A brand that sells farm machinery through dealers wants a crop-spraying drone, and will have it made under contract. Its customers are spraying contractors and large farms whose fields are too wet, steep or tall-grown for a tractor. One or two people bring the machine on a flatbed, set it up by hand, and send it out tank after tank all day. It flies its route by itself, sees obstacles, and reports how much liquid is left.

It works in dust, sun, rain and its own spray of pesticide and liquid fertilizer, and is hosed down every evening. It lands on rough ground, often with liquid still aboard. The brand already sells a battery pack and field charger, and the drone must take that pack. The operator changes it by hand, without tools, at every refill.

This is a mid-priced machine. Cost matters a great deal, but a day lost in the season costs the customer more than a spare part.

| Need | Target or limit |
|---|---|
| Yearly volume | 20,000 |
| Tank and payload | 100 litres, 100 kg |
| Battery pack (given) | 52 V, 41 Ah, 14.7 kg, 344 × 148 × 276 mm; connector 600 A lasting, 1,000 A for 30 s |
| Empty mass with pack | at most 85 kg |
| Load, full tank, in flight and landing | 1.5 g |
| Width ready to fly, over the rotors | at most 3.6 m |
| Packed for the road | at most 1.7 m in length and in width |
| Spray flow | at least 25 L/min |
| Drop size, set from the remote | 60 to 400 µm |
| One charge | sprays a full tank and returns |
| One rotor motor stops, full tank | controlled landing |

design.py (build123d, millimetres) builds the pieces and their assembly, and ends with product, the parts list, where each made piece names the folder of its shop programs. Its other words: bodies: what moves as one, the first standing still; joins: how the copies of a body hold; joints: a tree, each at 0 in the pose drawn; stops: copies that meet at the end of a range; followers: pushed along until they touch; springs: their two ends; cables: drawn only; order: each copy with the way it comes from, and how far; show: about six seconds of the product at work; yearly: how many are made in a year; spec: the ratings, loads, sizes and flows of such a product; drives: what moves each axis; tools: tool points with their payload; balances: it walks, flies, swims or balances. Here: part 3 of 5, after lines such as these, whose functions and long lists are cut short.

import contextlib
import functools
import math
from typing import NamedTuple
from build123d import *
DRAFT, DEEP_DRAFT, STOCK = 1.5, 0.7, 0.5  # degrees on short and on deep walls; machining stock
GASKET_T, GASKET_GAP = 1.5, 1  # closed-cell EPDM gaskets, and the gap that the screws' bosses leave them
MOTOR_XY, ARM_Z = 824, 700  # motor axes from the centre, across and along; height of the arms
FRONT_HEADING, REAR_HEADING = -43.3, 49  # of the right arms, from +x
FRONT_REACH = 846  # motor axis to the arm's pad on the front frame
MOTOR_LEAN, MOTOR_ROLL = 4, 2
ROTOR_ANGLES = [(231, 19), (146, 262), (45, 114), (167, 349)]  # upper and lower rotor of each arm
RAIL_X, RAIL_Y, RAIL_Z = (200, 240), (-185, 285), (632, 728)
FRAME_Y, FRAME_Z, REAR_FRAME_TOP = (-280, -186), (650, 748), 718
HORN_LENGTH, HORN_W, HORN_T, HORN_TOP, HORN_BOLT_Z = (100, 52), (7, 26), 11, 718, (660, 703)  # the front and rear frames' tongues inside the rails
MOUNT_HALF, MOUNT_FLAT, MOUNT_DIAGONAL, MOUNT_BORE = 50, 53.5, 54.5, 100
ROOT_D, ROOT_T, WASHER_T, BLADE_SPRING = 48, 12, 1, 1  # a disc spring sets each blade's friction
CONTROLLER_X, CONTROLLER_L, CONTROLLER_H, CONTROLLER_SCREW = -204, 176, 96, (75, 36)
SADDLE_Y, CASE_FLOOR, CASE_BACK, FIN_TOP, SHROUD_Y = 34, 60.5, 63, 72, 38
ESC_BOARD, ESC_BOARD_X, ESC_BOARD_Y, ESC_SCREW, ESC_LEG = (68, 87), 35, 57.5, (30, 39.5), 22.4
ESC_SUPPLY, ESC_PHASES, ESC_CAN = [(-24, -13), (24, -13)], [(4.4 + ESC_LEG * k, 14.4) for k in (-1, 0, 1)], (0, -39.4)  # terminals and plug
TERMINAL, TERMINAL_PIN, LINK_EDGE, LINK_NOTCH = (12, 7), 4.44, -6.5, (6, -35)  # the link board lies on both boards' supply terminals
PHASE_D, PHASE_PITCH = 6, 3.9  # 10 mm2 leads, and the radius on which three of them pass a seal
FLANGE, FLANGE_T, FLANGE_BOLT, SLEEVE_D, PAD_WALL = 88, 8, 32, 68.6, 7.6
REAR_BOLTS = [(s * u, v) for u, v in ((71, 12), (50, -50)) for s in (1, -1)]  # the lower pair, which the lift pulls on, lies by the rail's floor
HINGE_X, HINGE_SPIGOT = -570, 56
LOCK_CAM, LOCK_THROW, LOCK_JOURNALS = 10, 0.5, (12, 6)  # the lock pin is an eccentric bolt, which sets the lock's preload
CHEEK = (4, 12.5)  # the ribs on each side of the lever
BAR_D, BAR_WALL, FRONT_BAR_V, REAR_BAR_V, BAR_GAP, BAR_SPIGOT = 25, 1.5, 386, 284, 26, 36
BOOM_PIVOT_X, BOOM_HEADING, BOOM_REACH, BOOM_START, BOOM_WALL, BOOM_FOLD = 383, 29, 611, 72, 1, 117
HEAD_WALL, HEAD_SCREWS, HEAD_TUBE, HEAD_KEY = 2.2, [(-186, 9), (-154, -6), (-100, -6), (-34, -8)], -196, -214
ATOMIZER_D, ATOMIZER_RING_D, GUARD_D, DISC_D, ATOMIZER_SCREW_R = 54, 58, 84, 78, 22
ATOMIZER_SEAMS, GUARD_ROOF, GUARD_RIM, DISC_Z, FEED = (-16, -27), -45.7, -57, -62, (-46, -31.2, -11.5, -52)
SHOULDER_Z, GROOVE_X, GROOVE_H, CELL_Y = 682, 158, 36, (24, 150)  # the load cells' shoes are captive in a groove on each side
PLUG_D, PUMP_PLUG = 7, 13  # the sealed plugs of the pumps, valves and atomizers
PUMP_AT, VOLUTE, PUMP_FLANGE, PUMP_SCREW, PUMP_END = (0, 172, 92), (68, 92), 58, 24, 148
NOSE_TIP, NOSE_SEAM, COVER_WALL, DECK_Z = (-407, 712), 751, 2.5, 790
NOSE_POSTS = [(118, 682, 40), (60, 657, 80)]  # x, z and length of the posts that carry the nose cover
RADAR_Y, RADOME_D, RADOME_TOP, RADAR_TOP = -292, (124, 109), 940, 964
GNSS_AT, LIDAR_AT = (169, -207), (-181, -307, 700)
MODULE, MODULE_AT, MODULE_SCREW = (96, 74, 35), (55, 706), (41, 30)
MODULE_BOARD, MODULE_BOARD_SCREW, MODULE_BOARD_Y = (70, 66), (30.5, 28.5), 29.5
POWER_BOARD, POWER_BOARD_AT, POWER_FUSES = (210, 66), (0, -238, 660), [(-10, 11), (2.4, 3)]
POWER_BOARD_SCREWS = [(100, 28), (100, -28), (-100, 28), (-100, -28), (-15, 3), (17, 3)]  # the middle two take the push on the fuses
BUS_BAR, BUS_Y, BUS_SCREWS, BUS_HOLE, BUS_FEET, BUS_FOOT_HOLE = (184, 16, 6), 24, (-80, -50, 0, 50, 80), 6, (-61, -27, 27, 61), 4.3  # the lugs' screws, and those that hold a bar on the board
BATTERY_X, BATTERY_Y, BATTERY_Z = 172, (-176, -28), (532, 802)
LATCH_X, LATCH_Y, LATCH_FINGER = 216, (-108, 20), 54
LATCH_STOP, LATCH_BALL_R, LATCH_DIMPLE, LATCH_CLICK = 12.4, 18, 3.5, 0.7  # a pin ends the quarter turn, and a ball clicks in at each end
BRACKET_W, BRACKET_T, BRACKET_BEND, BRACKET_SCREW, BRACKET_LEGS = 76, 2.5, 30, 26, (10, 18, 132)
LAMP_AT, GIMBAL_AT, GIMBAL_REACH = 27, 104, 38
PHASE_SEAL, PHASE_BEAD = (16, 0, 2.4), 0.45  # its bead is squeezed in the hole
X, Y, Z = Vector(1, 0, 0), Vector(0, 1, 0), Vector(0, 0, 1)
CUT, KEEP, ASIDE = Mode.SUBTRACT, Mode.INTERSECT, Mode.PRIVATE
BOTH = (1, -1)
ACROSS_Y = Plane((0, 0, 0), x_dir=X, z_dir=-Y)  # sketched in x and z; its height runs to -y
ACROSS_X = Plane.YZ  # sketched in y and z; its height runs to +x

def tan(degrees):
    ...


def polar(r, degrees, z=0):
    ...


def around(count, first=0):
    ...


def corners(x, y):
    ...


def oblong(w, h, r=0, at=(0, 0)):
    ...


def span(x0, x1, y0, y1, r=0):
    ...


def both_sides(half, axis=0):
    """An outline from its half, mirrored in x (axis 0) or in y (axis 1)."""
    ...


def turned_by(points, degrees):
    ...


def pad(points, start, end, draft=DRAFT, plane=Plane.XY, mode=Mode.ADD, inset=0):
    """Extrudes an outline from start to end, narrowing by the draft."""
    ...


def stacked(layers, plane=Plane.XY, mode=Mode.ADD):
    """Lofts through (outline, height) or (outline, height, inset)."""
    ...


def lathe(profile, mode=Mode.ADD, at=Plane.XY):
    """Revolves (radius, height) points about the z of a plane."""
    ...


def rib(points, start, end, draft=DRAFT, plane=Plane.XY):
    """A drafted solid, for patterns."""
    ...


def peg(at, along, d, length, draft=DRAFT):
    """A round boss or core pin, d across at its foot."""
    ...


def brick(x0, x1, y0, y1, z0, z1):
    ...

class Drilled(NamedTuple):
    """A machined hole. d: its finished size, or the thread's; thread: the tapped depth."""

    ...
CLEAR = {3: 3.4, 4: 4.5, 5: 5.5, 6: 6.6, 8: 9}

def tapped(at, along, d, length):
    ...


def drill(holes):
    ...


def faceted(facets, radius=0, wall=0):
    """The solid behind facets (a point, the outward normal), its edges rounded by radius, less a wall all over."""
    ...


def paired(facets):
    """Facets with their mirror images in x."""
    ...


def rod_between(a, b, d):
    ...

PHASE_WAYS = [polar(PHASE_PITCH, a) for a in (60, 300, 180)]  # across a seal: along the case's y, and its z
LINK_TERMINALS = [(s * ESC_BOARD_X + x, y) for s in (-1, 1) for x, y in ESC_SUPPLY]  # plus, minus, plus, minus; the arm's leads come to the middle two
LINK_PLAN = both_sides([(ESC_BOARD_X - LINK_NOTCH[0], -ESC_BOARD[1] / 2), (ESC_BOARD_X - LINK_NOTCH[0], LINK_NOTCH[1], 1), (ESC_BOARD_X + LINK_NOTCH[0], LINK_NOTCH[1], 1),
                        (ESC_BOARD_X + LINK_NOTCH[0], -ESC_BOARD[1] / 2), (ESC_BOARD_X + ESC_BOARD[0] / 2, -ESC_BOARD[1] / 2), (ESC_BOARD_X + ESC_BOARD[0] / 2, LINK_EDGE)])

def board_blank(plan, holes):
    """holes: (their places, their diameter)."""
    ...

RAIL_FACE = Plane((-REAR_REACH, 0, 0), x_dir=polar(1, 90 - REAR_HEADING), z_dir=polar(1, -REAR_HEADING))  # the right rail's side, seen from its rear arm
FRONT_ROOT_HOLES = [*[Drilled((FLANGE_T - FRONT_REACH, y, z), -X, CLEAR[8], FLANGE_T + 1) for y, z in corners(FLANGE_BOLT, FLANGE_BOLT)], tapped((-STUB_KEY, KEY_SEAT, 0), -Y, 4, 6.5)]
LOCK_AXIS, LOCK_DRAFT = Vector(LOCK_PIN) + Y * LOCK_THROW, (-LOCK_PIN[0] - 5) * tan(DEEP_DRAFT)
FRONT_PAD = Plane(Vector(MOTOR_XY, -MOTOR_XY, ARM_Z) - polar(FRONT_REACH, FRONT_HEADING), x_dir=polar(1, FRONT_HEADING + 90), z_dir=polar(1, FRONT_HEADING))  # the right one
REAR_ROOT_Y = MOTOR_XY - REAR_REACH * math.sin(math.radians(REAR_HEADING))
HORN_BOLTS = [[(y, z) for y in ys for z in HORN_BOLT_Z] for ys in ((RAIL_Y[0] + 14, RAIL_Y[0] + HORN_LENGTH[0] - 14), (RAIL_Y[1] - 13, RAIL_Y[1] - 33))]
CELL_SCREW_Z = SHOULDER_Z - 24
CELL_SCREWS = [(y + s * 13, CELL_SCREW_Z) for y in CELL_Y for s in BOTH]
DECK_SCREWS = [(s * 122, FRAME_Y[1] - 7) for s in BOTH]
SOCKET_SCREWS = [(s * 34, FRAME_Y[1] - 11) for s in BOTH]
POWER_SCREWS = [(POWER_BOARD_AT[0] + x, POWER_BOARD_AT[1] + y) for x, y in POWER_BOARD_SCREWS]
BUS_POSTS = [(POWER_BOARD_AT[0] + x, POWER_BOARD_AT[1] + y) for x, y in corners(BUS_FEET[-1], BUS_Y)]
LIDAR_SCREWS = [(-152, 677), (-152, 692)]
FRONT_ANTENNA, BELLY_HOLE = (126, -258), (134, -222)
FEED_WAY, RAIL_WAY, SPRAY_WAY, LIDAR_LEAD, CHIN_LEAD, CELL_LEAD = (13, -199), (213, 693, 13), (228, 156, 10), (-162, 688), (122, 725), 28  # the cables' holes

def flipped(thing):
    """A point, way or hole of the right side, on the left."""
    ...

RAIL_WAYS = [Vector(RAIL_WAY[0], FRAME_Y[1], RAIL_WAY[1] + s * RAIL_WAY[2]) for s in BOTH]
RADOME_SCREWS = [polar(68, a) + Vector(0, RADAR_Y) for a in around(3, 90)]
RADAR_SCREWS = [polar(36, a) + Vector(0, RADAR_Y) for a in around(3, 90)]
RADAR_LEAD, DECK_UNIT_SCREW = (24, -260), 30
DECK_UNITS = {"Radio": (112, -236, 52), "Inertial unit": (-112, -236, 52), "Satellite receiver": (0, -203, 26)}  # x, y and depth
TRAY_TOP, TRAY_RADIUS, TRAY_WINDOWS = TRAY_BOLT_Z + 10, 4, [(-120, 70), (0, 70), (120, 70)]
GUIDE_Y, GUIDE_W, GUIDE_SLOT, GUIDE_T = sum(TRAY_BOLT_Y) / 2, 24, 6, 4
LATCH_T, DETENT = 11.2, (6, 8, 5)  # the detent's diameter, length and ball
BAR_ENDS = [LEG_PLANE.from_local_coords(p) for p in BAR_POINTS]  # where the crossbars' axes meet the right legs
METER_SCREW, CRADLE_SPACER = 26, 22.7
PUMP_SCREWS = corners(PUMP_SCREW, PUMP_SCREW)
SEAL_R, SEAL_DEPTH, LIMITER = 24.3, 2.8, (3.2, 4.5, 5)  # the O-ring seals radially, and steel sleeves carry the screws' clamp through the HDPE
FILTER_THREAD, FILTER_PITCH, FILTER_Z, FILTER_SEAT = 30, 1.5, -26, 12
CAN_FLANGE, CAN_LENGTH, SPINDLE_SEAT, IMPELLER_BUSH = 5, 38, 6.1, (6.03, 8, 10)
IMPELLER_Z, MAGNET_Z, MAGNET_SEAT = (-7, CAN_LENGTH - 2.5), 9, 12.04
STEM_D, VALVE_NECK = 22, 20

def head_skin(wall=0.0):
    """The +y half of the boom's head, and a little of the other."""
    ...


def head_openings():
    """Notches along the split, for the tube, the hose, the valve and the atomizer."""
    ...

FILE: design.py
def make_head_shell(side=1):
    with BuildPart() as shell:
        with BuildPart(mode=ASIDE) as room:
            add(head_skin(HEAD_WALL))
            add([*[peg((x, 30, z), -Y, 13, 30, 0.6) for x, z in HEAD_SCREWS], rib(span(HEAD_TUBE - 5, HEAD_TUBE - 2.4, -30, 30), -30, 0, 0.6, ACROSS_Y)], mode=CUT)
        add(head_skin())
        add([room.part, *head_openings()], mode=CUT)
        add(peg((HEAD_KEY, 15.6, 0), -Y, 5, 5))
        add([*[peg((x, 4, z), Y, 8.2, 30, -0.6) for x, z in HEAD_SCREWS], *[peg((x, 4, z), -Y, 3.5, 5, 1) for x, z in HEAD_SCREWS], brick(-300, 50, -10, 0, -50, 50)], mode=CUT)
        if side < 0:
            mirror(about=Plane.XZ, mode=Mode.REPLACE)
    return shell.part


ATOMIZER_SCREWS = [polar(ATOMIZER_SCREW_R, a) for a in around(3)]
STEM_H, SPIN_MOTOR_Z, SPIN_MOTOR_SCREW = 3, ATOMIZER_SEAMS[1] + 2.5, 12.5


def make_atomizer_cap():
    r, low = ATOMIZER_D / 2, ATOMIZER_SEAMS[0]
    with BuildPart() as cap:
        lathe([(r, low), (r - 0.4, 0, 2), (STEM_D / 2, 0), (STEM_D / 2, STEM_H), (14, STEM_H), (13.9, STEM_H + 2.4), (4, STEM_H + 2.4), (4.1, STEM_H), (8.4, STEM_H), (8.6, -2.2), (r - 2.6, -2.2), (r - 2.2, low)])
        add([peg(p + Z * -1, -Z, 7.6, -low - 1, 0.6) for p in ATOMIZER_SCREWS])
        add([peg(p + Z * low, Z, 2.9, 13, 0.6) for p in ATOMIZER_SCREWS], mode=CUT)
    return cap.part


def make_atomizer_ring():
    """Carries the motor and gives off its heat."""
    r, (top, low) = ATOMIZER_RING_D / 2, ATOMIZER_SEAMS
    with BuildPart() as ring:
        lathe([(4.6, low), (r - 0.3, low, 1.5), (r, top), (r - 3.6, top), (r - 3.9, SPIN_MOTOR_Z), (4.5, SPIN_MOTOR_Z)])
        add([rib(turned_by([(18.1, -3.9, 3.8), (27, -3.9), (27, 3.9), (18.1, 3.9, 3.8)], a), low + 1, top) for a in around(3)])
        add([*[peg(p + Z * low, Z, 4.2, 12, 1) for p in ATOMIZER_SCREWS], *[peg((0, s * SPIN_MOTOR_SCREW, low), Z, 3.5, 4, 1) for s in BOTH]], mode=CUT)
    return ring.part


FEED_D, FEED_BEND = 8, 12


def feed_notch():
    return rib(span(-FEED_D / 2 - 0.1, FEED_D / 2 + 0.1, FEED[1] - FEED_D / 2 - 0.1, 0, FEED_D / 2), -31, -22, 0, ACROSS_X)


def make_atomizer_guard():
    r, rim, top = ATOMIZER_D / 2, GUARD_D / 2, ATOMIZER_SEAMS[1]
    with BuildPart() as guard:
        lathe([(r - 0.3, top), (r, -40, 3), (rim - 0.1, GUARD_RIM + 2), (rim, GUARD_RIM), (rim - 1.8, GUARD_RIM), (r + 2.4, GUARD_ROOF), (4.6, GUARD_ROOF), (4.5, GUARD_ROOF + 2.2),
               (r - 2.6, GUARD_ROOF + 2.2), (r - 2.3, top)])
        add([peg(p + Z * (GUARD_ROOF + 1), Z, 7.8, top - GUARD_ROOF - 1, 0.6) for p in ATOMIZER_SCREWS])
        add([feed_notch(), peg((FEED[2], 0, GUARD_ROOF), Z, FEED_D + 0.1, 4, -1), *[peg(p + Z * GUARD_ROOF, Z, 4.2, 20, 0.6) for p in ATOMIZER_SCREWS]], mode=CUT)
    return guard.part


def make_feed_tube():
    start, level, drop, end = FEED
    with BuildPart() as tube:
        with BuildLine(Plane.XZ) as path:
            FilletPolyline((start, level), (drop, level), (drop, end), radius=FEED_BEND)
        with BuildSketch(Plane((start, 0, level), z_dir=X)):
            Circle(FEED_D / 2)
            Circle(FEED_D / 2 - 0.5, mode=CUT)
        sweep(path=path.wire())
    return tube.part


DISC_HUB, SHAFT_FLAT = -50, 1.9


def make_spray_disc():
    """Vanes throw the liquid against the ring of teeth, which breaks it up."""
    r, top = DISC_D / 2, DISC_Z + 2
    with BuildPart() as disc:
        lathe([(0, DISC_Z), (r, DISC_Z), (r - 0.1, top), (5.3, top, 1), (5, DISC_HUB), (0, DISC_HUB)])
        add([*[rib(turned_by([(34.5, -0.5), (38.4, -1), (38.4, 1), (34.5, 0.5)], a), top - 0.5, top + 2.4, 0) for a in around(48)], *[rib(turned_by(span(16, 31, -0.6, 0.6), a), top - 0.5, top + 1.6, 0) for a in around(12)]])
        add(peg((0, 0, DISC_Z), Z, 5.3, 13, 0.6) - rib(span(SHAFT_FLAT + 0.03, 5, -5, 5), DISC_HUB + 1, DISC_Z, 0.6), mode=CUT)
    return disc.part


# ---------------------------------------------------------------- nose, radar and lamp

NOSE_BACK, CHIN_Z, CHIN_SLOPE = FRAME_Y[0] - 0.3, 628, 0.03
BROW = ((0, *NOSE_TIP), (0, -62, 35))
NOSE_FACETS = paired([BROW, ((0, *NOSE_TIP), (0, -71, -19)), ((49, *NOSE_TIP), (1, -1, 0)), ((0, -388, 641), (0, -13, -14)), ((68, -388, 641), (1, -0.73, -0.98)),
                      ((0, -374, CHIN_Z), (0, -CHIN_SLOPE, -1)), ((62, -374, CHIN_Z), (0.285, -CHIN_SLOPE, -1)), ((0, -250, 0), (0, 1, 0)), ((0, 0, 770), (0, 0, 1))])
LIDAR_NOTCH = [((-138, -280, 0), (1, 0.04, 0)), ((0, -280, 738), (0, 0.04, 1)), ((0, -280, 668), (0, 0.04, -1)), ((-230, 0, 0), (-1, 0, 0)), ((0, -240, 0), (0, 1, 0)), ((0, -345, 0), (0, -1, 0))]
DECK_FACETS = paired([BROW, ((0, -372, 774), (0, -16, 12)), ((0, 0, DECK_Z), (0, 0, 1)), ((71, -385, NOSE_SEAM), (1, -1, 0.05)), ((84, -372, 774), (1, -1, 1.1)), ((203, -232, NOSE_SEAM), (45, -24, 2)),
                      ((203, 0, NOSE_SEAM), (1, 0, 0.04)), ((0, -180, NOSE_SEAM), (0, 1, 0.04)), ((0, 0, 730), (0, 0, -1))])
NOSE_WELLS = [Vector(s * x, FRAME_Y[0] - length, z) for s in BOTH for x, z, length in NOSE_POSTS]
CHIN = Plane((0, -348, CHIN_Z - 26 * CHIN_SLOPE), x_dir=X, z_dir=(0, -CHIN_SLOPE, -1))
CHIN_SCREW = 24
CHIN_HOLES = [Drilled(CHIN.from_local_coords((x, 0, 0)), -CHIN.z_dir, d, 4) for x, d in ((-CHIN_SCREW, CLEAR[3]), (0, 8), (CHIN_SCREW, CLEAR[3]))]


def nose_skin(wall=0.0):
    return faceted(NOSE_FACETS, 4, wall) - faceted(LIDAR_NOTCH, 3, -wall)


def make_nose_cover(machined=True):
    with BuildPart() as cover:
        add(nose_skin())
        add(nose_skin(COVER_WALL).cut(*[peg(p, -Y, 12.6, 60, -1) for p in NOSE_WELLS]), mode=CUT)
        add(brick(-300, 300, -500, NOSE_BACK, 600, NOSE_SEAM), mode=KEEP)
        add([*[peg(p - Y * COVER_WALL, -Y, 8.4, 60, -1) for p in NOSE_WELLS], *[peg(p, -Y, CLEAR[4], 3, -1) for p in NOSE_WELLS]], mode=CUT)
        if machined:
            drill(CHIN_HOLES)
    return cover.part


def make_deck_cover():
    with BuildPart() as cover:
        add(faceted(DECK_FACETS, 4))
        add(faceted(DECK_FACETS, 4, COVER_WALL).cut(*[peg((x, y, NOSE_SEAM), Z, 12.6, 40, -1) for x, y in DECK_SCREWS]), mode=CUT)
        add([brick(-300, 300, -500, 0, 700, NOSE_SEAM), peg((0, RADAR_Y, DECK_Z + 1), -Z, RADOME_D[0] + 0.6, 6), *[peg((s * GNSS_AT[0], GNSS_AT[1], DECK_Z), -Z, 12.6, 4) for s in BOTH],
             *[peg((x, y, NOSE_SEAM + COVER_WALL), Z, 8.4, 40, -1) for x, y in DECK_SCREWS], *[peg((x, y, NOSE_SEAM), Z, CLEAR[4], 3, -1) for x, y in DECK_SCREWS]], mode=CUT)
    return cover.part


RADOME_H, RADOME_FLANGE, CAMERA_Z = RADOME_TOP - NOSE_SEAM, 3, 9
COMPASS, COMPASS_Y = (16, 16, 6), 30
CAP_SCREWS = [polar(38, a) for a in around(2)]
CAMERA_HOLES = [Drilled(polar(RADOME_D[1] / 2, a, CAMERA_Z), polar(-1, a), 12.1, 5) for a in around(4, 45)]


def make_radome():
    foot, top = RADOME_D[0] / 2, RADOME_D[1] / 2
    with BuildPart() as radome:
        lathe([(foot - 2.4, 0), (foot + 11, 0), (foot + 10.9, RADOME_FLANGE), (foot, RADOME_FLANGE), (top, RADOME_H, 0.6), (7, RADOME_H), (7.1, RADOME_H - 2.4), (top - 2.3, RADOME_H - 2.4, 1)])
        add([*[peg(p - Y * RADAR_Y, Z, 3.6, 4, 1) for p in RADOME_SCREWS], *[peg(p + Z * RADOME_H, -Z, 4, 4, 1) for p in CAP_SCREWS]], mode=CUT)
    return radome.part


def make_radome_cap(machined=True):
    r, high = RADOME_D[1] / 2, RADAR_TOP - RADOME_TOP
    with BuildPart() as cap:
        lathe([(r, 0), (r - 0.5, high - 1.5, 6), (20, high, 200), (0, high), (0, high - 2.3), (20, high - 2.3, 200), (r - 2.8, high - 3.7, 4), (r - 2.3, 0)])
        add([peg(p + Z * (high - 2), -Z, 7.8, high - 2, 0.6) for p in CAP_SCREWS])
        add([peg(p, Z, 2.9, 18, 0.6) for p in CAP_SCREWS], mode=CUT)
        if machined:
            drill(CAMERA_HOLES)
    return cap.part


MODULE_BOARD_SCREWS = corners(*MODULE_BOARD_SCREW)[::2]
MODULE_HOLES = [tapped((x, y, MODULE_BOARD_Y), Z, 3, 5.5) for x, y in MODULE_BOARD_SCREWS]
MODULE_RESTS = corners(21, 20)
MODULE_GASKET = (oblong(*MODULE[:2], 8), both_sides(both_sides([(MODULE[0] / 2 - 5, 22, 2), (33, 22, 2), (33, MODULE[1] / 2 - 5, 2)]), 1), [(at, 8.4) for at in corners(*MODULE_SCREW)])

def make_module_case(machined=True):
    """A finned lid on the frame's front wall, which carries a board."""
    wide, high, deep = MODULE
    with BuildPart() as case:
        pad(oblong(wide, high, 8), GASKET_GAP, deep)
        with BuildPart(mode=CUT):
            pad(oblong(wide, high, 8), 0, deep - 2.4, inset=2.4)
            add([rib(oblong(20, 20, 5, (x + math.copysign(5, x), y + math.copysign(5, y))), deep, 0, 1) for x, y in corners(*MODULE_SCREW)], mode=CUT)
        add([*[peg((x, y, deep - 1), -Z, 7, deep - 1 - MODULE_BOARD_Y) for x, y in MODULE_BOARD_SCREWS],
             *[peg((x, y, deep - 1), Z, 7.5, 6) for x, y in MODULE_BOARD_SCREWS], *[rib(span(x - 1.1, x + 1.1, -33, 33), deep - 1, deep + 8, 2) for x in range(-21, 22, 7)]])
        add([peg((x, y, deep - 1), -Z, 5, deep - 1 - MODULE_BOARD_Y) for x, y in MODULE_RESTS])  # rests behind the plugs
        add([peg((x, y, GASKET_GAP + 1), -Z, 8.1, GASKET_GAP + 1) for x, y in corners(*MODULE_SCREW)])  # they seat on the wall
        add([peg((x, y, 0), Z, 5.6, deep, 0.8) for x, y in corners(*MODULE_SCREW)], mode=CUT)
        if machined:
            drill(MODULE_HOLES)
    return case.part


BRACKET = Plane((0, BAR_ENDS[0].Y + BAR_D / 2, BAR_ENDS[0].Z), x_dir=X, z_dir=Y)  # behind the front crossbar; its y runs down
BRACKET_SLOPE = Plane((0, BRACKET_LEGS[1], 0), x_dir=X, z_dir=Z.rotate(Axis.X, BRACKET_BEND))
BRACKET_HOLES = [*[(s * BRACKET_SCREW, at, CLEAR[4]) for at in (LAMP_AT, GIMBAL_AT) for s in BOTH], (0, LAMP_AT, 12), (0, GIMBAL_AT, 12), (0, (LAMP_AT + GIMBAL_AT) / 2, 30)]


def make_lamp_bracket():
    (up, down, slope), t = BRACKET_LEGS, BRACKET_T
    tip = Vector(down, 0) + polar(slope, BRACKET_BEND)
    section = [(-up, 0), (down, 0, 2 * t), (tip.X, tip.Y), tuple(tip + polar(t, BRACKET_BEND + 90))[:2], (down - t * tan(BRACKET_BEND / 2), t, t), (-up, t)]
    with BuildPart() as bracket:
        pad(section, -BRACKET_W / 2, BRACKET_W / 2, 0, ACROSS_X)
        add([*[peg((s * BRACKET_SCREW, 0, 0), Z, CLEAR[4], t, 0) for s in BOTH], *[peg(BRACKET_SLOPE.from_local_coords((x, y, 0)), BRACKET_SLOPE.z_dir, d, t, 0) for x, y, d in BRACKET_HOLES]], mode=CUT)
    return bracket.part


# ---------------------------------------------------------------- standard parts

# head's diameter and socket's width
HEADS = {"ISO4762": {3: (5.5, 2.5), 4: (7, 3), 5: (8.5, 4), 6: (10, 5), 8: (13, 6)}, "ISO7380": {3: (5.7, 2), 4: (7.6, 2.5), 5: (9.5, 3), 6: (10.5, 4), 8: (14, 5)}}
SCREWS = {
    "Motor screw": ("ISO7380", 6, 16), "Fan screw": ("ISO7380", 3, 20), "Hub screw": ("ISO4762", 6, 40), "Cover screw": ("ISO7380", 3, 8),
    "Controller screw": ("ISO4762", 5, 50), "Board screw": ("ISO7380", 3, 6), "Collar screw": ("ISO4762", 5, 20), "Front root bolt": ("ISO4762", 8, 30), "Rear root bolt": ("ISO4762", 8, 55),
    "Rail screw": ("ISO7380", 8, 16), "Leg screw": ("ISO4762", 6, 16), "Leg bolt": ("ISO4762", 5, 50), "Crossbar bolt": ("ISO4762", 5, 35), "Fork bolt": ("ISO4762", 5, 40),
    "Short screw": ("ISO7380", 5, 8), "Lug screw": ("ISO7380", 5, 10), "Terminal screw": ("ISO7380", 6, 8), "Cell screw": ("ISO7380", 5, 12), "Panel screw": ("ISO7380", 4, 8), "Deck screw": ("ISO7380", 4, 14), "Module screw": ("ISO4762", 4, 40),
    "Bracket bolt": ("ISO4762", 4, 35), "Head screw": ("ISO4762", 3, 14), "Pump screw": ("ISO4762", 3, 20), "Plastics screw": ("TAPPING", 3.5, 9.5), "Long plastics screw": ("TAPPING", 3.5, 16), "Atomizer screw": ("TAPPING", 3.5, 38),
}
NUTS = {3: (5.5, 2.4, 4), 4: (7, 3.2, 5), 5: (8, 4.7, 6.2), 6: (10, 5.2, 7), 8: (13, 6.8, 9.2), 10: (16, 8.4, 11.4)}  # ISO 10511: across flats, hexagon's height, whole height
LARGE_WASHERS = {3: (3.2, 9, 0.8), 8: (8.4, 24, 2)}  # ISO 7093: bore, outside, thickness
# ISO 7379: shoulder's diameter and length, thread's diameter and length, neck's diameter and length, head's diameter and height, socket
SHOULDER_SCREWS = {"Latch pivot": (6, 12, 5, 9.5, 3.86, 2.4, 10, 4.5, 3), "Lever bolt": (8, 25, 6, 11, 4.58, 2.6, 13, 5.5, 4),
                   "Blade bolt": (10, 25, 8, 13, 6.25, 2.8, 16, 7, 5), "Hinge bolt": (12, 70, 10, 16, 7.91, 3, 18, 8, 6)}


def hexagon(across, start, end, mode=Mode.ADD):
    pad([tuple(polar(across / math.sqrt(3), a))[:2] for a in around(6)], start, end, 0, mode=mode)


def shank(d, start, end):
    tip = min(0.12 * d, 0.6)
    return [(0, end), (d / 2 - tip, end), (d / 2, end + tip), (d / 2, start)]


def make_screw(name):
    kind, d, length = SCREWS[name]
    with BuildPart() as screw:
        if kind == "TAPPING":
            lathe([(0, -length), (0.35, -length), (d / 2, 2.8 - length), (d / 2, 0), (3.3, 0), (3.3, 1.7), (2.25, 2.9), (0, 2.9)])
            add([brick(-1.7, 1.7, -0.4, 0.4, 1.4, 3), brick(-0.4, 0.4, -1.7, 1.7, 1.4, 3)], mode=CUT)
        else:
            (head, socket), high = HEADS[kind][d], d if kind == "ISO4762" else 0.55 * d
            crown = [(head / 2, 0.9 * high), (0.45 * head, high)] if kind == "ISO4762" else [(head / 2, 0.15 * high), (0.43 * head, 0.55 * high), (0.62 * socket, high)]
            lathe([*shank(d, 0, -length), (head / 2, 0), *crown, (0, high)])
            hexagon(socket, 0.45 * high, high, CUT)
    return screw.part


def make_shoulder_screw(name):
    d, length, thread, reach, neck, neck_l, head, high, socket = SHOULDER_SCREWS[name]
    r = d / 2 - 0.015
    with BuildPart() as screw:
        lathe([*shank(thread, -neck_l, -reach), (neck / 2, -neck_l), (neck / 2, 0), (r - 0.2, 0), (r, 0.2), (r, length), (head / 2, length), (head / 2, length + high - 0.5), (head / 2 - 0.5, length + high), (0, length + high)])
        hexagon(socket, length + 0.4 * high, length + high, CUT)
    return screw.part


def make_nut(d):
    across, body, high = NUTS[d]
    with BuildPart() as nut:
        hexagon(across, 0, body)
        lathe([(0, body), (0.47 * across, body), (0.4 * across, high), (0, high)])
        add(peg((0, 0, 0), Z, d, high, 0), mode=CUT)
    return nut.part


def make_antenna_nut():
    with BuildPart() as nut:
        hexagon(18, 0, 6)
        add(peg((0, 0, 0), Z, 12, 6, 0), mode=CUT)
    return nut.part


def make_ring(bore, outside, width):
    """A washer, a spacer or a bearing's ring."""
    with BuildPart() as ring:
        lathe(span(bore / 2, outside / 2, 0, width))
    return ring.part


def make_grooved_pin(length):
    """Its grooves swell the upper end."""
    end = length / 2
    with BuildPart() as pin:
        lathe([(0, -end), (1.6, -end), (2, 0.6 - end), (2, end - 5.5), (2.04, end - 4), (2.04, end - 0.4), (1.7, end), (0, end)])
    return pin.part


def make_detent_body():
    d, length, ball = DETENT
    with BuildPart() as body:
        lathe([(ball / 2 + 0.03, 0), (d / 2, 0), (d / 2, length - 0.4), (d / 2 - 0.4, length), (0, length), (0, length - 0.6), (ball / 2 + 0.03, length - 0.6)])
    return body.part


def make_detent_ball():
    with BuildPart() as ball:
        with Locations((0, 0, DETENT[2] / 2 - LATCH_CLICK - 0.2)):
            Sphere(DETENT[2] / 2)
    return ball.part


def make_lock_pin():
    """Its cam's shoulder seats on the lower cheek; drawn at the middle of its setting, where the cam points outward, so that no setting holds the lever off its catch."""
    (upper, lower), seat, top = LOCK_JOURNALS, -CHEEK[0] - LOCK_DRAFT, CHEEK[1]
    with BuildPart() as pin:
        lathe([*shank(lower, seat, -top - 10), (0, seat)])
        add(peg((0, -LOCK_THROW, seat), Z, LOCK_CAM, CHEEK[0] - seat, 0))
        lathe(span(0, upper / 2 - 0.015, CHEEK[0], top))
        hexagon(13, top, top + 4)
    return pin.part


def make_disc_spring():
    with BuildPart() as spring:
        lathe([(5.6, BLADE_SPRING), (5.6, BLADE_SPRING - 0.6), (11.25, 0), (11.25, 0.6)])
    return spring.part


HARNESS_WAYS = [(9, 6, 90), (3, 9, 0)]  # the supply pair and the two signal leads: diameter, radius and angle


def make_harness_clamp():
    """It grips the arm's leads, and keeps the water of the open hinge out of the frame."""
    with BuildPart() as clamp:
        lathe([(0, 0), (25.3, 0), (25.3, 10), (24, 12), (0, 12)])
        add([peg(polar(r, a + turn), Z, d, 12, 0) for d, r, a in HARNESS_WAYS for turn in (0, 180)], mode=CUT)
    return clamp.part


BOOM_WAYS = [(13, 0, -3.8), (4.5, 3, 6.3), (3.5, -3, 6.3)]  # of the hose and the two cables: diameter, y and z


def make_boom_bush():
    r = BAR_D / 2 - BOOM_WALL + 0.7
    with BuildPart() as bush:
        lathe([(0, 0), (r, 0), (r, 8.5), (r - 1, 10), (0, 10)], at=ACROSS_X)
        add([peg((0, y, z), X, d, 10, 0) for d, y, z in BOOM_WAYS], mode=CUT)
    return bush.part


def make_circlip(groove, thick, lug, back):
    """DIN 471, sprung into its groove; the gap is at -y."""
    r, gap = groove / 2, 0.19 * groove
    with BuildPart() as clip:
        with BuildSketch():
            with Locations((0, 0.2 * back)):
                Circle(r + 0.8 * back)
            Rectangle(gap + 2 * lug, r + lug, align=(Align.CENTER, Align.MAX))
            Circle(r + lug, mode=KEEP)
            Circle(r, mode=CUT)
            Rectangle(gap, r + 2 * lug, align=(Align.CENTER, Align.MAX), mode=CUT)
            with Locations(*[(s * (gap + lug) / 2, -r - 0.35 * lug) for s in BOTH]):
                Circle(0.2 * lug, mode=CUT)
        extrude(amount=thick)
    return clip.part


def make_grommet(hole, bore, panel):
    """The panel lies under z = 0."""
    r, rim = hole / 2, hole / 2 + 2
    with BuildPart() as grommet:
        lathe([(bore / 2, 2, 0.4 * bool(bore)), (rim, 2, 0.8), (rim, 0), (r, 0), (r, -panel), (r + 0.8, -panel), (r - 0.4, -panel - 2), (bore / 2, -panel - 2, 0.4 * bool(bore))])
    return grommet.part


def make_phase_seal():
    with BuildPart() as seal:
        add(make_grommet(*PHASE_SEAL))
        add(peg((0, 0, -0.4), -Z, PHASE_SEAL[0] + 2 * PHASE_BEAD, PHASE_SEAL[2] - 0.8, 0))
        add([peg(p + Z * 3, -Z, PHASE_D, 10, 0) for p in PHASE_WAYS], mode=CUT)
    return seal.part


def make_wave_washer():
    """Three waves, at their working height."""
    def rim(r):
        return Edge.make_spline([polar(r, a, 0.275 + 0.275 * math.cos(math.radians(3 * a))) for a in around(36)], periodic=True)

    with BuildPart() as washer:
        extrude(Face.make_surface_from_curves(rim(3.2), rim(5)), amount=0.25, dir=Z)
    return washer.part


def make_hinge_bush():
    with BuildPart() as bush:
        lathe([(6, -8), (6.8, -8), (7, -7.4), (7, 0), (10, 0), (10, 1), (6, 1, 0.9)])
    return bush.part


def make_standoff(length, across=7, depth=10):
    with BuildPart() as standoff:
        hexagon(across, 0, length)
        lathe([*shank(4, 0, -6), (0, 0)])
        add(peg((0, 0, length), -Z, 4, depth, 0), mode=CUT)
    return standoff.part


def make_plunger_body():
    with BuildPart() as body:
        lathe([*shank(8, 0, -15), (0, 0)])
        hexagon(10, 0, 5)
        add(peg((0, 0, -15), Z, 4.06, 20, 0), mode=CUT)
    return body.part


def make_plunger_pin():
    with BuildPart() as pin:
        lathe([*shank(4, 5.3, -19), (5.6, 5.3), (5.6, 12, 4), (9, 15, 1.5), (9, 19.5, 2), (4, 22.3, 6), (0, 22.3)])
    return pin.part


def make_o_ring():
    with BuildPart() as ring:
        Torus(23.5, 1)
    return ring.part


# ---------------------------------------------------------------- bought units


def bores(holes):
    """Tapped holes of a bought unit: (at, along, diameter, depth)."""
    add([peg(at, along, d, depth, 0) for at, along, d, depth in holes], mode=CUT)


TAPS = {
    "Radar": [(p - Y * RADAR_Y, Z, 4, 8) for p in RADAR_SCREWS], "Chin sensor": [((s * CHIN_SCREW, 0, 0), Z, 3, 8) for s in BOTH], "Lamp body": [((s * BRACKET_SCREW, 0, 0), Z, 4, 8) for s in BOTH],
    "Gimbal yoke": [((s * BRACKET_SCREW, 0, 0), Z, 4, 8) for s in BOTH], "Flow meter": [((s * METER_SCREW, 0, 0), Z, 4, 13) for s in BOTH],
    "Atomizer motor": [((0, s * SPIN_MOTOR_SCREW, SPIN_MOTOR_Z), Z, 3, 6) for s in BOTH], "Board terminal": [((0, 0, TERMINAL[1]), -Z, 5, TERMINAL[1])],
}
SOCKET_TOP, BLADES_Y, PILOT_X = 630, -167, 38.5  # the pilot pins meet the battery first, and draw the floating block into line
SOCKET_BLADES = [(x, BLADES_Y) for x in (-30, -22, -14, 14, 22, 30)]


def make_battery():
    (front, back), (low, top), w = BATTERY_Y, BATTERY_Z, BATTERY_X
    plan, middle, latch = span(-w, w, front, back, 14), (front + back) / 2, RAIL_Z[1]
    with BuildPart() as battery:
        stacked([(plan, low, 4), (plan, low + 4), (plan, top - 16), (plan, top - 4, 8)])
        add([rib(span(s * 96, s * 150, front + 30, back - 30, 8), top - 5, top + 4, 20) for s in BOTH])
        add([brick(-46, 46, front, -157, low, SOCKET_TOP + 0.5), *[rib(oblong(2.1, 11, 0, at), low, SOCKET_TOP + 17, 0) + rib(oblong(5, 14, 0, at), SOCKET_TOP, SOCKET_TOP + 3, 28) for at in SOCKET_BLADES],
             *[peg((s * PILOT_X, BLADES_Y, low), Z, 6.1, SOCKET_TOP + 27 - low, 0) + peg((s * PILOT_X, BLADES_Y, SOCKET_TOP), Z, 10, 4, 28) for s in BOTH],
             *[brick(s * (w - 12), s * (w + 1), LATCH_Y[0] - 34, LATCH_Y[0] + 34, latch - 0.3, latch + 11) for s in BOTH],
             *[brick(s * (w - GUIDE_SLOT), s * (w + 1), GUIDE_Y - GUIDE_W / 2 + 0.3, GUIDE_Y + GUIDE_W / 2 - 0.3, low, TRAY_TOP + 5) for s in BOTH], rib(span(-84, 84, front + 28, back - 28, 10), top, top - 34, 10),
             *[brick(x - 4, x + 4, front, front + 3, low + 24, low + 104) for s in BOTH for x in range(s * 66, s * 150, s * 16)]], mode=CUT)
        with BuildPart():  # the handle
            pad(both_sides([(74, top - 35), (74, top + 6, 10)]), -middle - 11, -middle + 11, 0, ACROSS_Y)
            pad(span(-60, 60, top - 50, top - 6, 6), -middle - 12, -middle + 12, 0, ACROSS_Y, CUT)
    return battery.part


def make_battery_socket():
    floor, back = FRAME_Z[0], FRAME_Y[1]
    with BuildPart() as socket:
        pad(span(-44, 44, back - 24, back - 1, 4), floor, floor - 3, 0)
        pad(span(-26, 26, back - 24, back - 1, 4), floor, SOCKET_TOP - 20, 0)
        pad(span(-44, 44, back - 3, -159, 3), SOCKET_TOP, SOCKET_TOP - 20, 0)
        for at in SOCKET_BLADES:
            stacked([(oblong(2, 10, 0, at), SOCKET_TOP + z, inset) for z, inset in ((0, 0), (13.5, 0), (16, 0.7))])
        for s in BOTH:
            lathe([(0, 0), (3, 0), (3, 21), (0.8, 26), (0, 26)], at=Plane((s * PILOT_X, BLADES_Y, SOCKET_TOP)))
        add([peg((s * FEED_WAY[0], FEED_WAY[1], floor), Z, 14.3, 6, 0) for s in BOTH])  # the leads' sealing collars
        add([peg((x, y, floor), -Z, CLEAR[5], 3, 0) for x, y in SOCKET_SCREWS], mode=CUT)
    return socket.part


def make_radar():
    with BuildPart() as radar:
        lathe([(0, 0), (48, 0), (48, 30), (44, 32), (44, 172, 8), (0, 172)])
        bores(TAPS["Radar"])
    return radar.part


def make_vision_camera():
    with BuildPart() as camera:
        lathe([(0, -12), (6, -12), (6, 1), (4.5, 3, 4), (0, 3.4)])
    return camera.part


def make_lidar():
    x, y, z = LIDAR_AT
    with BuildPart() as lidar:
        pad(span(-168, -144, 671, 699, 3), -FRAME_Y[0], -FRAME_Y[0] + 3, 0, ACROSS_Y)
        pad([(-159, FRAME_Y[0] - 1), (-167, FRAME_Y[0] - 1), (x - 4, y), (x + 8, y)], z - 24, z - 17, 0)
        lathe([(0, -24), (19, -24, 2), (19, 22, 18), (0, 22)], at=Plane((x, y, z)))
        add(peg((LIDAR_LEAD[0], FRAME_Y[0], LIDAR_LEAD[1]), Y, 7.6, 7, 0))  # its lead's sleeve
        add([peg((u, FRAME_Y[0], v), -Y, CLEAR[4], 3, 0) for u, v in LIDAR_SCREWS], mode=CUT)
    return lidar.part


def make_chin_sensor():
    with BuildPart() as sensor:
        pad(oblong(72, 38, 8), 0, 14, 12)
        add([peg((x, 0, 13), Z, 13, 4, 15) for x in (-20, 0, 20)])
        bores(TAPS["Chin sensor"])
    return sensor.part


def make_gnss_antenna():
    with BuildPart() as antenna:
        lathe([*shank(12, 0, -11), (22, 0), (20.5, 35, 5), (0, 35)])
    return antenna.part


def make_link_antenna():
    with BuildPart() as antenna:
        lathe([*shank(4, 0, -6), (9, 0), (8, 18, 2), (5.5, 22), (4.5, 96, 4), (0, 96)])
    return antenna.part


def make_deck_unit(name):
    """The case of the radio, the inertial unit or the satellite receiver."""
    with BuildPart() as unit:
        pad(oblong(2 * DECK_UNIT_SCREW + 9, 16, 4), 0, 3, 0)
        pad(oblong(50, DECK_UNITS[name][2], 5), 0, 18, 3)
        add([peg((s * DECK_UNIT_SCREW, 0, 0), Z, CLEAR[3], 3, 0) for s in BOTH], mode=CUT)
    return unit.part


def make_compass():
    with BuildPart() as compass:
        pad(oblong(*COMPASS[:2], 2), 0, COMPASS[2], 3)
    return compass.part


def make_lamp_body():
    with BuildPart() as body:
        pad(oblong(BRACKET_W + 4, 44, 8), 0, 20, -3)
        add([brick(x - 1, x + 1, -24, 24, 3, 16) for x in range(-28, 29, 8)])
        bores(TAPS["Lamp body"])
    return body.part


def make_lamp_lens():
    with BuildPart() as lens:
        pad(oblong(BRACKET_W, 40, 7), 20, 25, 25)
    return lens.part


def make_gimbal_yoke():
    with BuildPart() as yoke:
        pad(oblong(BRACKET_W + 4, 50, 8), 0, 11, 5)
        for s in BOTH:
            pad(span(-14, 14, 5, GIMBAL_REACH + 14, 9), s * 20.5, s * 36, 0, ACROSS_X)
        bores([*TAPS["Gimbal yoke"], ((-28, 0, GIMBAL_REACH), X, 10.05, 56)])
    return yoke.part


def make_gimbal_camera():
    """It looks along -y."""
    with BuildPart() as camera:
        lathe([(0, -27), (5, -27), (5, -20), (20, -20, 8), (20, 20, 8), (5, 20), (5, 27), (0, 27)], at=ACROSS_X)
        lathe([(0, 10), (12, 10), (11, 23.5), (8.5, 23.5), (8.5, 21.5), (0, 22.5)], at=ACROSS_Y)
    return camera.part


def make_load_cell():
    """z = 0 is the top of its shoe, x = 0 the rail's face. The shoe carries the tank and keeps it from lifting or tipping."""
    nose, low = GROOVE_X + 0.5 - RAIL_X[0], 0.5 - GROOVE_H
    with BuildPart() as cell:
        pad(span(-20, 20, -44, -4, 4), 0, -6, 0, ACROSS_X)
        add([brick(-30, -5, -7, 7, -20, -4), brick(-22, -5, -7, 7, -31, -20.5)])  # the beam, and its overload stop
        pad([(nose, 0, 6), (nose, low, 6), (-23, low), (-23, low + 3), (-27, low + 3), (-27, -3), (-23, -3), (-23, 0)], -30, 30, 0, ACROSS_Y)
        add([peg((-16, -8, -12), Y, 10, 16, 0), rib(span(nose + 3, -30, low + 3, -3, 3), -31, 31, 0, ACROSS_Y), *[peg((x, s * 13, CELL_SCREW_Z - SHOULDER_Z), -X, d, 40, 0) for s in BOTH for x, d in ((0, CLEAR[5]), (-6, 9.4))]], mode=CUT)
    return cell.part


METER_PORTS = [(x, y, 20) for x in (-62, 62) for y in (-11, 11)]


def make_flow_meter():
    with BuildPart() as meter:
        pad(oblong(96, 46, 8), 0, 34, 2)
        add([rod_between((0, y, z), (x, y, z), 13.5 if y > 0 else 10) for x, y, z in METER_PORTS])
        bores(TAPS["Flow meter"])
    return meter.part


VALVE_PORT = (34, -14)


def make_valve():
    with BuildPart() as valve:
        lathe([(0, -26), (13, -26, 3), (13, -0.4), (VALVE_NECK / 2, -0.4), (VALVE_NECK / 2, 3), (15, 3), (15, 42, 4), (0, 42)])
        add([*[peg((0, 0, VALVE_PORT[1]), X * s, d, VALVE_PORT[0], 0) for s, d in zip(BOTH, (FEED_D, 10))], peg((-21, 0, VALVE_PORT[1]), X, 19, 42, 0), peg((-13, 0, 30), -X, PLUG_D, 7, 0)])
    return valve.part


def make_atomizer_motor():
    with BuildPart() as motor:
        lathe([(3.55, SPIN_MOTOR_Z), (17.5, SPIN_MOTOR_Z), (17.5, SPIN_MOTOR_Z + 19, 1), (0, SPIN_MOTOR_Z + 19), (0, SPIN_MOTOR_Z + 16), (3.55, SPIN_MOTOR_Z + 16)])
        add(peg((0, 0, SPIN_MOTOR_Z + 19), Z, PLUG_D, 5, 0))
        bores(TAPS["Atomizer motor"])
    return motor.part


def make_atomizer_shaft():
    with BuildPart() as shaft:
        lathe([*shank(5, DISC_HUB, DISC_Z - 8), (3.5, DISC_HUB), (3.5, SPIN_MOTOR_Z + 15.9), (0, SPIN_MOTOR_Z + 15.9)])
        add(brick(SHAFT_FLAT, 5, -5, 5, DISC_Z - 8, DISC_HUB), mode=CUT)
    return shaft.part


def make_pump_stator():
    with BuildPart() as stator:
        lathe(span(14, 22.4, CAN_FLANGE, 35))
        add(peg((0, 18, 35), Z, PLUG_D, 8, 0))
    return stator.part


def make_pump_spindle():
    with BuildPart() as spindle:
        lathe([(0, -9.3), (5, -9.3), (5, -7.3), (3, -7.3), (3, CAN_LENGTH + 1), (2.5, CAN_LENGTH + 1.5), (3, CAN_LENGTH + 2), (3, CAN_LENGTH + 4.5), (2.6, CAN_LENGTH + 5), (0, CAN_LENGTH + 5)])
    return spindle.part


def make_drain_plug():
    with BuildPart() as plug:
        lathe([*shank(8, 0, -16), (14, 0), (14, 14, 2), (0, 14)])
        add([peg(polar(16, a), Z, 8, 14, 0) for a in around(8)], mode=CUT)
    return plug.part


def make_strainer():
    """z = 0 is its seal. The liquid comes down into the basket, and leaves through the mesh in its windows."""
    top = FILTER_SEAT - FILTER_Z
    with BuildPart() as strainer:
        lathe([(0, -9), (21, -9, 2), (21, 0), (FILTER_THREAD / 2, 0), (FILTER_THREAD / 2, 11.4), (FILTER_THREAD / 2 - 0.6, 12), (10.6, 12), (10.6, top), (9, top), (9, 2), (0, 2)])
        add([*[brick(-12, 12, -4.2, 4.2, 15, top - 3).rotate(Axis.Z, a) for a in (0, 60, 120)], *[peg(polar(24, a, -9), Z, 10, 7, 0) for a in around(8)]], mode=CUT)
    return strainer.part


def make_breather():
    """Air enters under its hood; the umbrella seal inside isn't drawn"""
    with BuildPart() as breather:
        lathe([(0, 4), (4.5, 4), (4.5, -8), (5.7, -8), (6.35, -5.55), (5.9, -5.55), (6, 0), (10, 0), (9.5, 5.5, 1), (0, 5.5)])
        add([brick(-11, 11, -3, 3, 1, 4).rotate(Axis.Z, a) for a in (0, 90)], mode=CUT)
    return breather.part


def make_lock_sensor():
    with BuildPart() as sensor:
        lathe([*shank(6, 0, -18), (0, 0)])
    return sensor.part


def make_thermal_pad():
    """Behind the bridge, clear of the board's screws."""
    with BuildPart() as gap:
        pad(span(-33, 33, -35, 7), 0, CASE_FLOOR - ESC_BOARD_Y, 0)
    return gap.part


def make_controller_board():
    terminals = [*ESC_SUPPLY, *ESC_PHASES]
    pins = [(x + TERMINAL_PIN * i, y + TERMINAL_PIN * j) for x, y in terminals for i in (-1, 0, 1) for j in (-1, 0, 1) if i or j]
    return board_blank(oblong(*ESC_BOARD), [(corners(*ESC_SCREW)[1::2], 3.2), (terminals, 5.3), (pins, 1.85)])


def make_link_board():
    return board_blank(LINK_PLAN, [(LINK_TERMINALS, 5.3)])


def make_board_terminal():
    """Its pins, which are soldered through the board, aren't drawn"""
    with BuildPart() as terminal:
        pad(oblong(TERMINAL[0], TERMINAL[0], 0.5), 0, TERMINAL[1], 0)
        bores(TAPS["Board terminal"])
    return terminal.part


def make_power_board():
    return board_blank(oblong(*POWER_BOARD), [(POWER_BOARD_SCREWS, 3.2), (POWER_FUSES, 2.4), *[([(x, s * BUS_Y) for s in BOTH for x in xs], d) for xs, d in ((BUS_SCREWS, BUS_HOLE), (BUS_FEET, BUS_FOOT_HOLE))]])


BUS_TAPS = [tapped((x, 0, BUS_BAR[2]), -Z, 5 if x else 6, BUS_BAR[2] + 2) for x in BUS_SCREWS]
BUS_FOOT_TAPS = [tapped((x, 0, 0), Z, 4, BUS_BAR[2] + 2) for x in BUS_FEET]
LUGS, LUG_T, LUG_H = {"Arm lug": (5, 14, 9), "Battery lug": (6, 13, 12)}, 2, 14  # screw, reach to the barrel, barrel
PHASE_LUG, PHASE_LUG_TURN = (10, 16, 6.7), 35  # DIN 46234 5-10: palm, reach and barrel


def make_bus_bar():
    """Screwed to the board from below. The battery's lead is screwed to its middle, and the four arms' leads beside it."""
    with BuildPart() as bar:
        pad(oblong(*BUS_BAR[:2]), 0, BUS_BAR[2], 0)
        drill([*BUS_TAPS, *BUS_FOOT_TAPS])
    return bar.part


def make_lug(name):
    """Its barrel stands upright beside the screw."""
    screw, reach, barrel = LUGS[name]
    with BuildPart() as lug:
        pad(both_sides([(-screw - 1, screw + 1, screw), (screw / 2, screw + 1), (reach + barrel / 2, barrel / 2 - 0.5, barrel / 2 - 1)], 1), 0, LUG_T, 0)
        add(peg((reach, 0, 0), Z, barrel - 0.4, LUG_H, 0))
        add([peg((0, 0, 0), Z, screw + 0.4, LUG_T, 0), peg((reach, 0, LUG_H), -Z, barrel - 2.6, LUG_H - 3, 0)], mode=CUT)
    return lug.part


def make_phase_lug():
    palm, reach, barrel = PHASE_LUG
    with BuildPart() as lug:
        pad(both_sides([(-palm / 2, palm / 2, 4.9), (3, palm / 2), (reach / 2 + 1, 2)], 1), 0, LUG_T, 0)
        add(peg((reach, 0, barrel / 2 + 0.1), -X, barrel, reach / 2, 0))
        add([peg((0, 0, 0), Z, 5.3, LUG_T, 0), peg((reach, 0, barrel / 2 + 0.1), -X, 4.5, reach / 2 - 1.5, 0)], mode=CUT)
    return lug.part


def make_module_board():
    return board_blank(oblong(*MODULE_BOARD), [(corners(*MODULE_BOARD_SCREW)[1::2], 3.2)])


# ---------------------------------------------------------------- where each copy stands, and how it gets there

PLACES, BODIES, JOINS, JOINTS, STOPS, DRIVES, SPRINGS, FOLLOWERS, GROUPS, BENCHES = {}, {"frame": []}, [], [], [], [], [], [], [], [[]]
HOME = Location()


def listed(v):
    return [round(c, 5) + 0.0 for c in Vector(v)]


def spot(at, *local):
    return (at * Pos(*local)).position


def toward(at, way=Z):
    return Vector(way).transform(Plane(at).reverse_transform, is_direction=True)


def facing(point, way, across=None):
    return Plane(Vector(point), x_dir=across, z_dir=Vector(way)).location


def heads(at, holes, grip=0.0):
    """The seats of the screws that go into holes, through so much of another piece."""
    return [at * facing(Vector(h.at) - Vector(h.along) * grip, -Vector(h.along)) for h in holes]


def stand(piece, places, body):
    first = len(PLACES.setdefault(piece, []))
    PLACES[piece] += places
    names = [f"{piece}-{first + k + 1}" for k in range(len(places))]
    BODIES.setdefault(body, []).extend(names)
    return names


def put(piece, *places, body="frame", way=Z, travel=60, join=None, also=()):
    """Brings copies in along a way of their own. join: (copy, kind); also: (piece, body) that come with them."""
    names, steps = stand(piece, list(places), body), {}
    for name, at in zip(names, places):
        steps.setdefault(tuple(listed(toward(at, way))), []).extend([name, *[stand(other, [at], its)[0] for other, its in also]])
    BENCHES[-1] += [{"put": copies, "from": list(come), "travel": travel} for come, copies in steps.items()]
    JOINS.extend([name, *join] for name in names if join)
    return names[0] if len(names) == 1 else names


def come_by(*moves):
    """The last step takes several straight moves, listed from its place outward."""
    BENCHES[-1][-1] = {"put": BENCHES[-1][-1]["put"], "path": [listed(move) for move in moves]}


def last(piece):
    return f"{piece}-{len(PLACES[piece])}"


def screw_in(piece, places, body="frame"):
    return put(piece, *places, body=body, travel=SCREWS[piece][2] + 4)


def bolt_through(piece, places, grip, body="frame"):
    screw_in(piece, places, body)
    put(f"Lock nut M{SCREWS[piece][1]}", *[at * Pos(0, 0, -grip) * Rot(180, 0, 0) for at in places], body=body, travel=14)


def washer_and_nut(d, at, body="frame"):
    put(f"Washer M{d}", at, body=body, travel=30)
    put(f"Lock nut M{d}", at * Pos(0, 0, {6: 1.6, 10: 2}[d]), body=body, travel=30)


@contextlib.contextmanager
def aside(name, way, travel):
    """What is put meanwhile is built on a bench of its own, and then comes in as one."""
    BENCHES.append([])
    yield
    GROUPS.append({"group": name, "steps": BENCHES.pop()})
    BENCHES[-1].append({"put": [f"@{name}"], "from": listed(way), "travel": travel})


def joint(name, on, at, kind="hinge", axis=Z, stops=(), drive=None, **more):
    """The body that it moves has its name. stops: (value, copy, copy); drive: (fixed, moving, rated, peak, speed)."""
    JOINTS.append({"name": name, "type": kind, "on": on, "moves": name, "at": listed(at.position), "axis": listed(toward(at, axis)), **more})
    STOPS.extend({"joint": name, "at": value, "between": pair} for value, *pair in stops)
    if drive:
        DRIVES.append({"joint": name, "by": list(drive[:2]), **dict(zip(("rated", "peak", "speed"), drive[2:])), "brake": False})


class Arm(NamedTuple):
    name: str
    side: int
    rear: int
    angles: tuple

    @property
    def hand(self):
        """Of the upper rotor, and of the hinge: 1 where it is turned over."""
        return self.side if self.rear else -self.side

    @property
    def at(self):
        heading = (FRONT_HEADING, REAR_HEADING)[self.rear]
        return Location((self.side * MOTOR_XY, (2 * self.rear - 1) * MOTOR_XY, ARM_Z), (0, 0, heading if self.side > 0 else 180 - heading))

    @property
    def root(self):
        return "Front root" if not self.rear else "Rear root" if self.side > 0 else "Rear root left"

    @property
    def sided(self):
        return self.at * Rot(180 * (self.side < 0), 0, 0)

    @property
    def hinge(self):
        return self.at * Pos(HINGE_X, 0, 0) * Rot(180 * (self.hand > 0), 0, 0)

    @property
    def mount(self):
        return self.at * Rot(-MOTOR_ROLL * self.side, 0, 0) * Rot(0, -MOTOR_LEAN, 0)

    @property
    def controller(self):
        return self.at * Pos(CONTROLLER_X, 0, 0) * Rot(-90 * self.side, 0, 0)

    def motor(self, level):
        return self.mount * Rot(180 * level, 0, 0) * Pos(0, 0, MOUNT_HALF)

    def rotor(self, level):
        return f"{self.name} {('upper', 'lower')[level]} rotor"

    def stowed(self):
        """The propellers across the arm, and their blades laid inboard, slanted to pass the other arm's motor."""
        pose = {}
        for level, angle in enumerate(self.angles):
            turn = (180 - self.side * STOWED_SLANT - angle) % 180 - 90
            first = STOWED_BLADE if (angle + turn) % 360 < 180 else -STOWED_BLADE
            pose |= {self.rotor(level): turn, f"{self.rotor(level)} blade 1": first, f"{self.rotor(level)} blade 2": -first}
        return pose


STOWED_BLADE, STOWED_SLANT = 90, 6
ARMS = [Arm(name, side, rear, angles) for (name, side, rear), angles in zip((("front left", -1, 0), ("front right", 1, 0), ("rear left", -1, 1), ("rear right", 1, 1)), ROTOR_ANGLES)]
SIDES = {-1: "left", 1: "right"}
ROTOR_RATING = (19, 32, 18600)  # N m rated and peak, degrees a second: 155 x 16 stator, 60 rpm/V on 52 V, direct drive


def sided(side, thing):
    return thing if side > 0 else flipped(thing)


def turned(side):
    return Rot(0, 0, 180 * (side < 0))


def module_frame(side):
    return facing((side * MODULE_AT[0], FRAME_Y[0], MODULE_AT[1]), -Y, X)

def build_front_frame():
    front, floor = FRAME_Y[0], FRAME_Z[0]
    frame = put("Front frame", HOME)
    put("Wall grommet", *[module_frame(s) for s in BOTH], travel=20, join=(frame, "snap"))
    put("Belly grommet", *[facing((s * BELLY_HOLE[0], BELLY_HOLE[1], floor), -Z) for s in BOTH], travel=20, join=(frame, "snap"))
    put("Rail grommet", *[facing(sided(s, p) - Y * 4.9, -Y) for s in BOTH for p in RAIL_WAYS], travel=10, join=(frame, "snap"))
    put("Front arm grommet", *[facing(sided(s, FRONT_PAD.origin), sided(s, FRONT_PAD.z_dir)) for s in BOTH], travel=20, join=(frame, "snap"))
    put("Chin grommet", facing((CHIN_LEAD[0], front, CHIN_LEAD[1]), -Y), travel=20, join=(frame, "snap"))
    bars = [Pos(Vector(POWER_BOARD_AT) + (0, s * BUS_Y, 1.6)) for s in BOTH]
    with aside("power distribution", Z, 110):
        put("Power board", Pos(POWER_BOARD_AT))
        put("Bus bar", *bars, travel=20)
        put("Washer M4", *[at for bar in bars for at in heads(bar, BUS_FOOT_TAPS[1:3], 1.6)], travel=10)
        screw_in("Panel screw", [at for bar in bars for at in heads(bar, BUS_FOOT_TAPS[1:3], 2.4)])
        put("Bus standoff", *[at for bar in bars for at in heads(bar, BUS_FOOT_TAPS[::3], 1.6)], travel=10)
        for lug, screw, taps in (("Arm lug", "Short screw", [*BUS_TAPS[:2], *BUS_TAPS[3:]]), ("Battery lug", "Terminal screw", BUS_TAPS[2:3])):
            seats = [bar * Pos(h.at) * turned(-h.at.X or s) for bar, s in zip(bars, BOTH) for h in taps]
            put(lug, *seats, travel=20)
            screw_in(screw, [at * Pos(0, 0, LUG_T) for at in seats])
    screw_in("Board screw", [Pos(x, y, POWER_BOARD_AT[2] + 1.6) for x, y in POWER_SCREWS])
    screw_in("Panel screw", [facing((x, y, floor), -Z) for x, y in BUS_POSTS])
    put("Battery socket", HOME, way=-Z)
    screw_in("Cell screw", [facing((x, y, floor - 3), -Z) for x, y in SOCKET_SCREWS])
    put("Link antenna", *[facing((s * FRONT_ANTENNA[0], FRONT_ANTENNA[1], floor), -Z) for s in BOTH], travel=20)
    for side, board in zip(BOTH, ("Avionics board", "Spray board")):
        at = module_frame(side)
        with aside(f"{board} module", -Y, 50):
            case = put("Module case", at)
            put("Module gasket", at * Pos(0, 0, GASKET_GAP - GASKET_T), way=-Z, travel=20, join=(case, "glue"))
            put(board, at * Pos(0, 0, MODULE_BOARD_Y) * Rot(180, 0, 0), travel=30)
            screw_in("Board screw", heads(at, MODULE_HOLES, 1.6))
        screw_in("Module screw", [at * Pos(x, y, MODULE[2]) for x, y in corners(*MODULE_SCREW)])
    put("Laser scanner", HOME, way=-Y)
    screw_in("Panel screw", [facing((x, front - 3, z), -Y) for x, z in LIDAR_SCREWS])
    for piece, (x, z, _) in zip(("Short standoff", "Long standoff"), NOSE_POSTS):
        put(piece, *[facing((s * x, front, z), -Y) for s in BOTH], travel=20)


def build_front_root(arm):
    at = arm.at
    put("Front root", arm.sided, way=X)  # its key screw on the aft side, clear of the laser scanner
    put("Washer M8", *heads(at, FRONT_ROOT_HOLES[:4]), travel=70)
    screw_in("Front root bolt", heads(at, FRONT_ROOT_HOLES[:4], 1.6))
    walls = [(y, z, PAD_WALL - (ARM_Z + z - FRAME_Z[0] - 10) * tan(DEEP_DRAFT)) for y, z in corners(FLANGE_BOLT, FLANGE_BOLT)]
    put("Lock nut M8", *[at * facing((-FRONT_REACH - wall, y, z), -X) for y, z, wall in walls])
    come_by(toward(at, X) * -14, Z * 130)


def build_rail(arm):
    side, inner = arm.side, RAIL_X[0]
    seats = [facing((side * inner, REAR_ROOT_Y + u, ARM_Z + v), -X * side) for u, v in REAR_BOLTS]
    with aside(f"{SIDES[side]} rail", Y, HORN_LENGTH[0] + 30):
        rail = put(f"Rail {SIDES[side]}", HOME)
        put("Rear arm grommet", facing((side * RAIL_X[1], REAR_ROOT_Y, ARM_Z), X * side), travel=20, join=(rail, "snap"))
        put("Small grommet", *[facing((side * SPRAY_WAY[0], SPRAY_WAY[1] + s * SPRAY_WAY[2], RAIL_Z[0]), -Z) for s in BOTH], travel=12, join=(rail, "snap"))
        put("Cell grommet", *[facing((side * inner, y + CELL_LEAD, CELL_SCREW_Z), -X * side) for y in CELL_Y], travel=20, join=(rail, "snap"))
        put("Rail spacer", *[at * Rot(180, 0, 0) for at in seats], way=-Z)
        put(arm.root, arm.sided, way=RAIL_FACE.z_dir)
        put("Large washer M8", *seats, travel=20)  # on the spacer and the inner wall, so that both walls carry
        screw_in("Rear root bolt", [at * Pos(0, 0, LARGE_WASHERS[8][2]) for at in seats])
        put("Load cell", *[Pos(side * inner, y, SHOULDER_Z) * turned(side) for y in CELL_Y], way=-X)
        put("Cell screw", *[facing((side * (inner - 6), y, z), -X * side) for y, z in CELL_SCREWS])  # through the holes in the shoe
    screw_in("Rail screw", [facing((side * RAIL_X[1], y, z), X * side) for y, z in HORN_BOLTS[0]])


def pump_frame(side):
    return facing(Vector(PUMP_AT) + X * side * VOLUTE[1], X * side, Y * side)


def build_pump(side):
    at, name = pump_frame(side), f"{SIDES[side]} pump"
    with aside(name, X * side, 40):
        can = put("Pump can", at)
        put("Pump seal", at * Pos(0, 0, -SEAL_DEPTH / 2), way=-Z)
        with aside(f"{name}'s impeller", -X * side, 70):
            impeller = put("Impeller", at, body=name)
            magnet = put("Pump magnet", at * Pos(0, 0, MAGNET_Z), body=name, join=(impeller, "glue"))
            put("Impeller bush", *[at * facing(Z * z, Z * s) for z, s in zip(IMPELLER_Z, BOTH)], body=name, way=-Z, travel=30, join=(impeller, "press"))
        put("Pump spindle", at, way=-Z, travel=80, join=(can, "glue"))
        stator = put("Pump stator", at, join=(can, "glue"))
    put("Pump cover", at, travel=70)
    for s in BOTH:
        seats = [at * facing((x, y, -LIMITER[2]), -Z) for x, y in PUMP_SCREWS if s * x > 0]
        put("Large washer M3", *seats)
        come_by(Y * side * s * 60, Z * -90)
        bolt_through("Pump screw", [at * Pos(x, y, CAN_FLANGE + 3.5) for x, y in PUMP_SCREWS if s * x > 0], CAN_FLANGE + 3.5 + LIMITER[2] + LARGE_WASHERS[3][2])
        come_by(X * side * -10, Y * side * s * 60, Z * -90)
    joint(name, "frame", at, axis=-Z * side, drive=(stator, magnet, 0.15, 0.3, 54000))  # toward its outlet; 15 L/min at 1.5 bar takes 0.11 N m
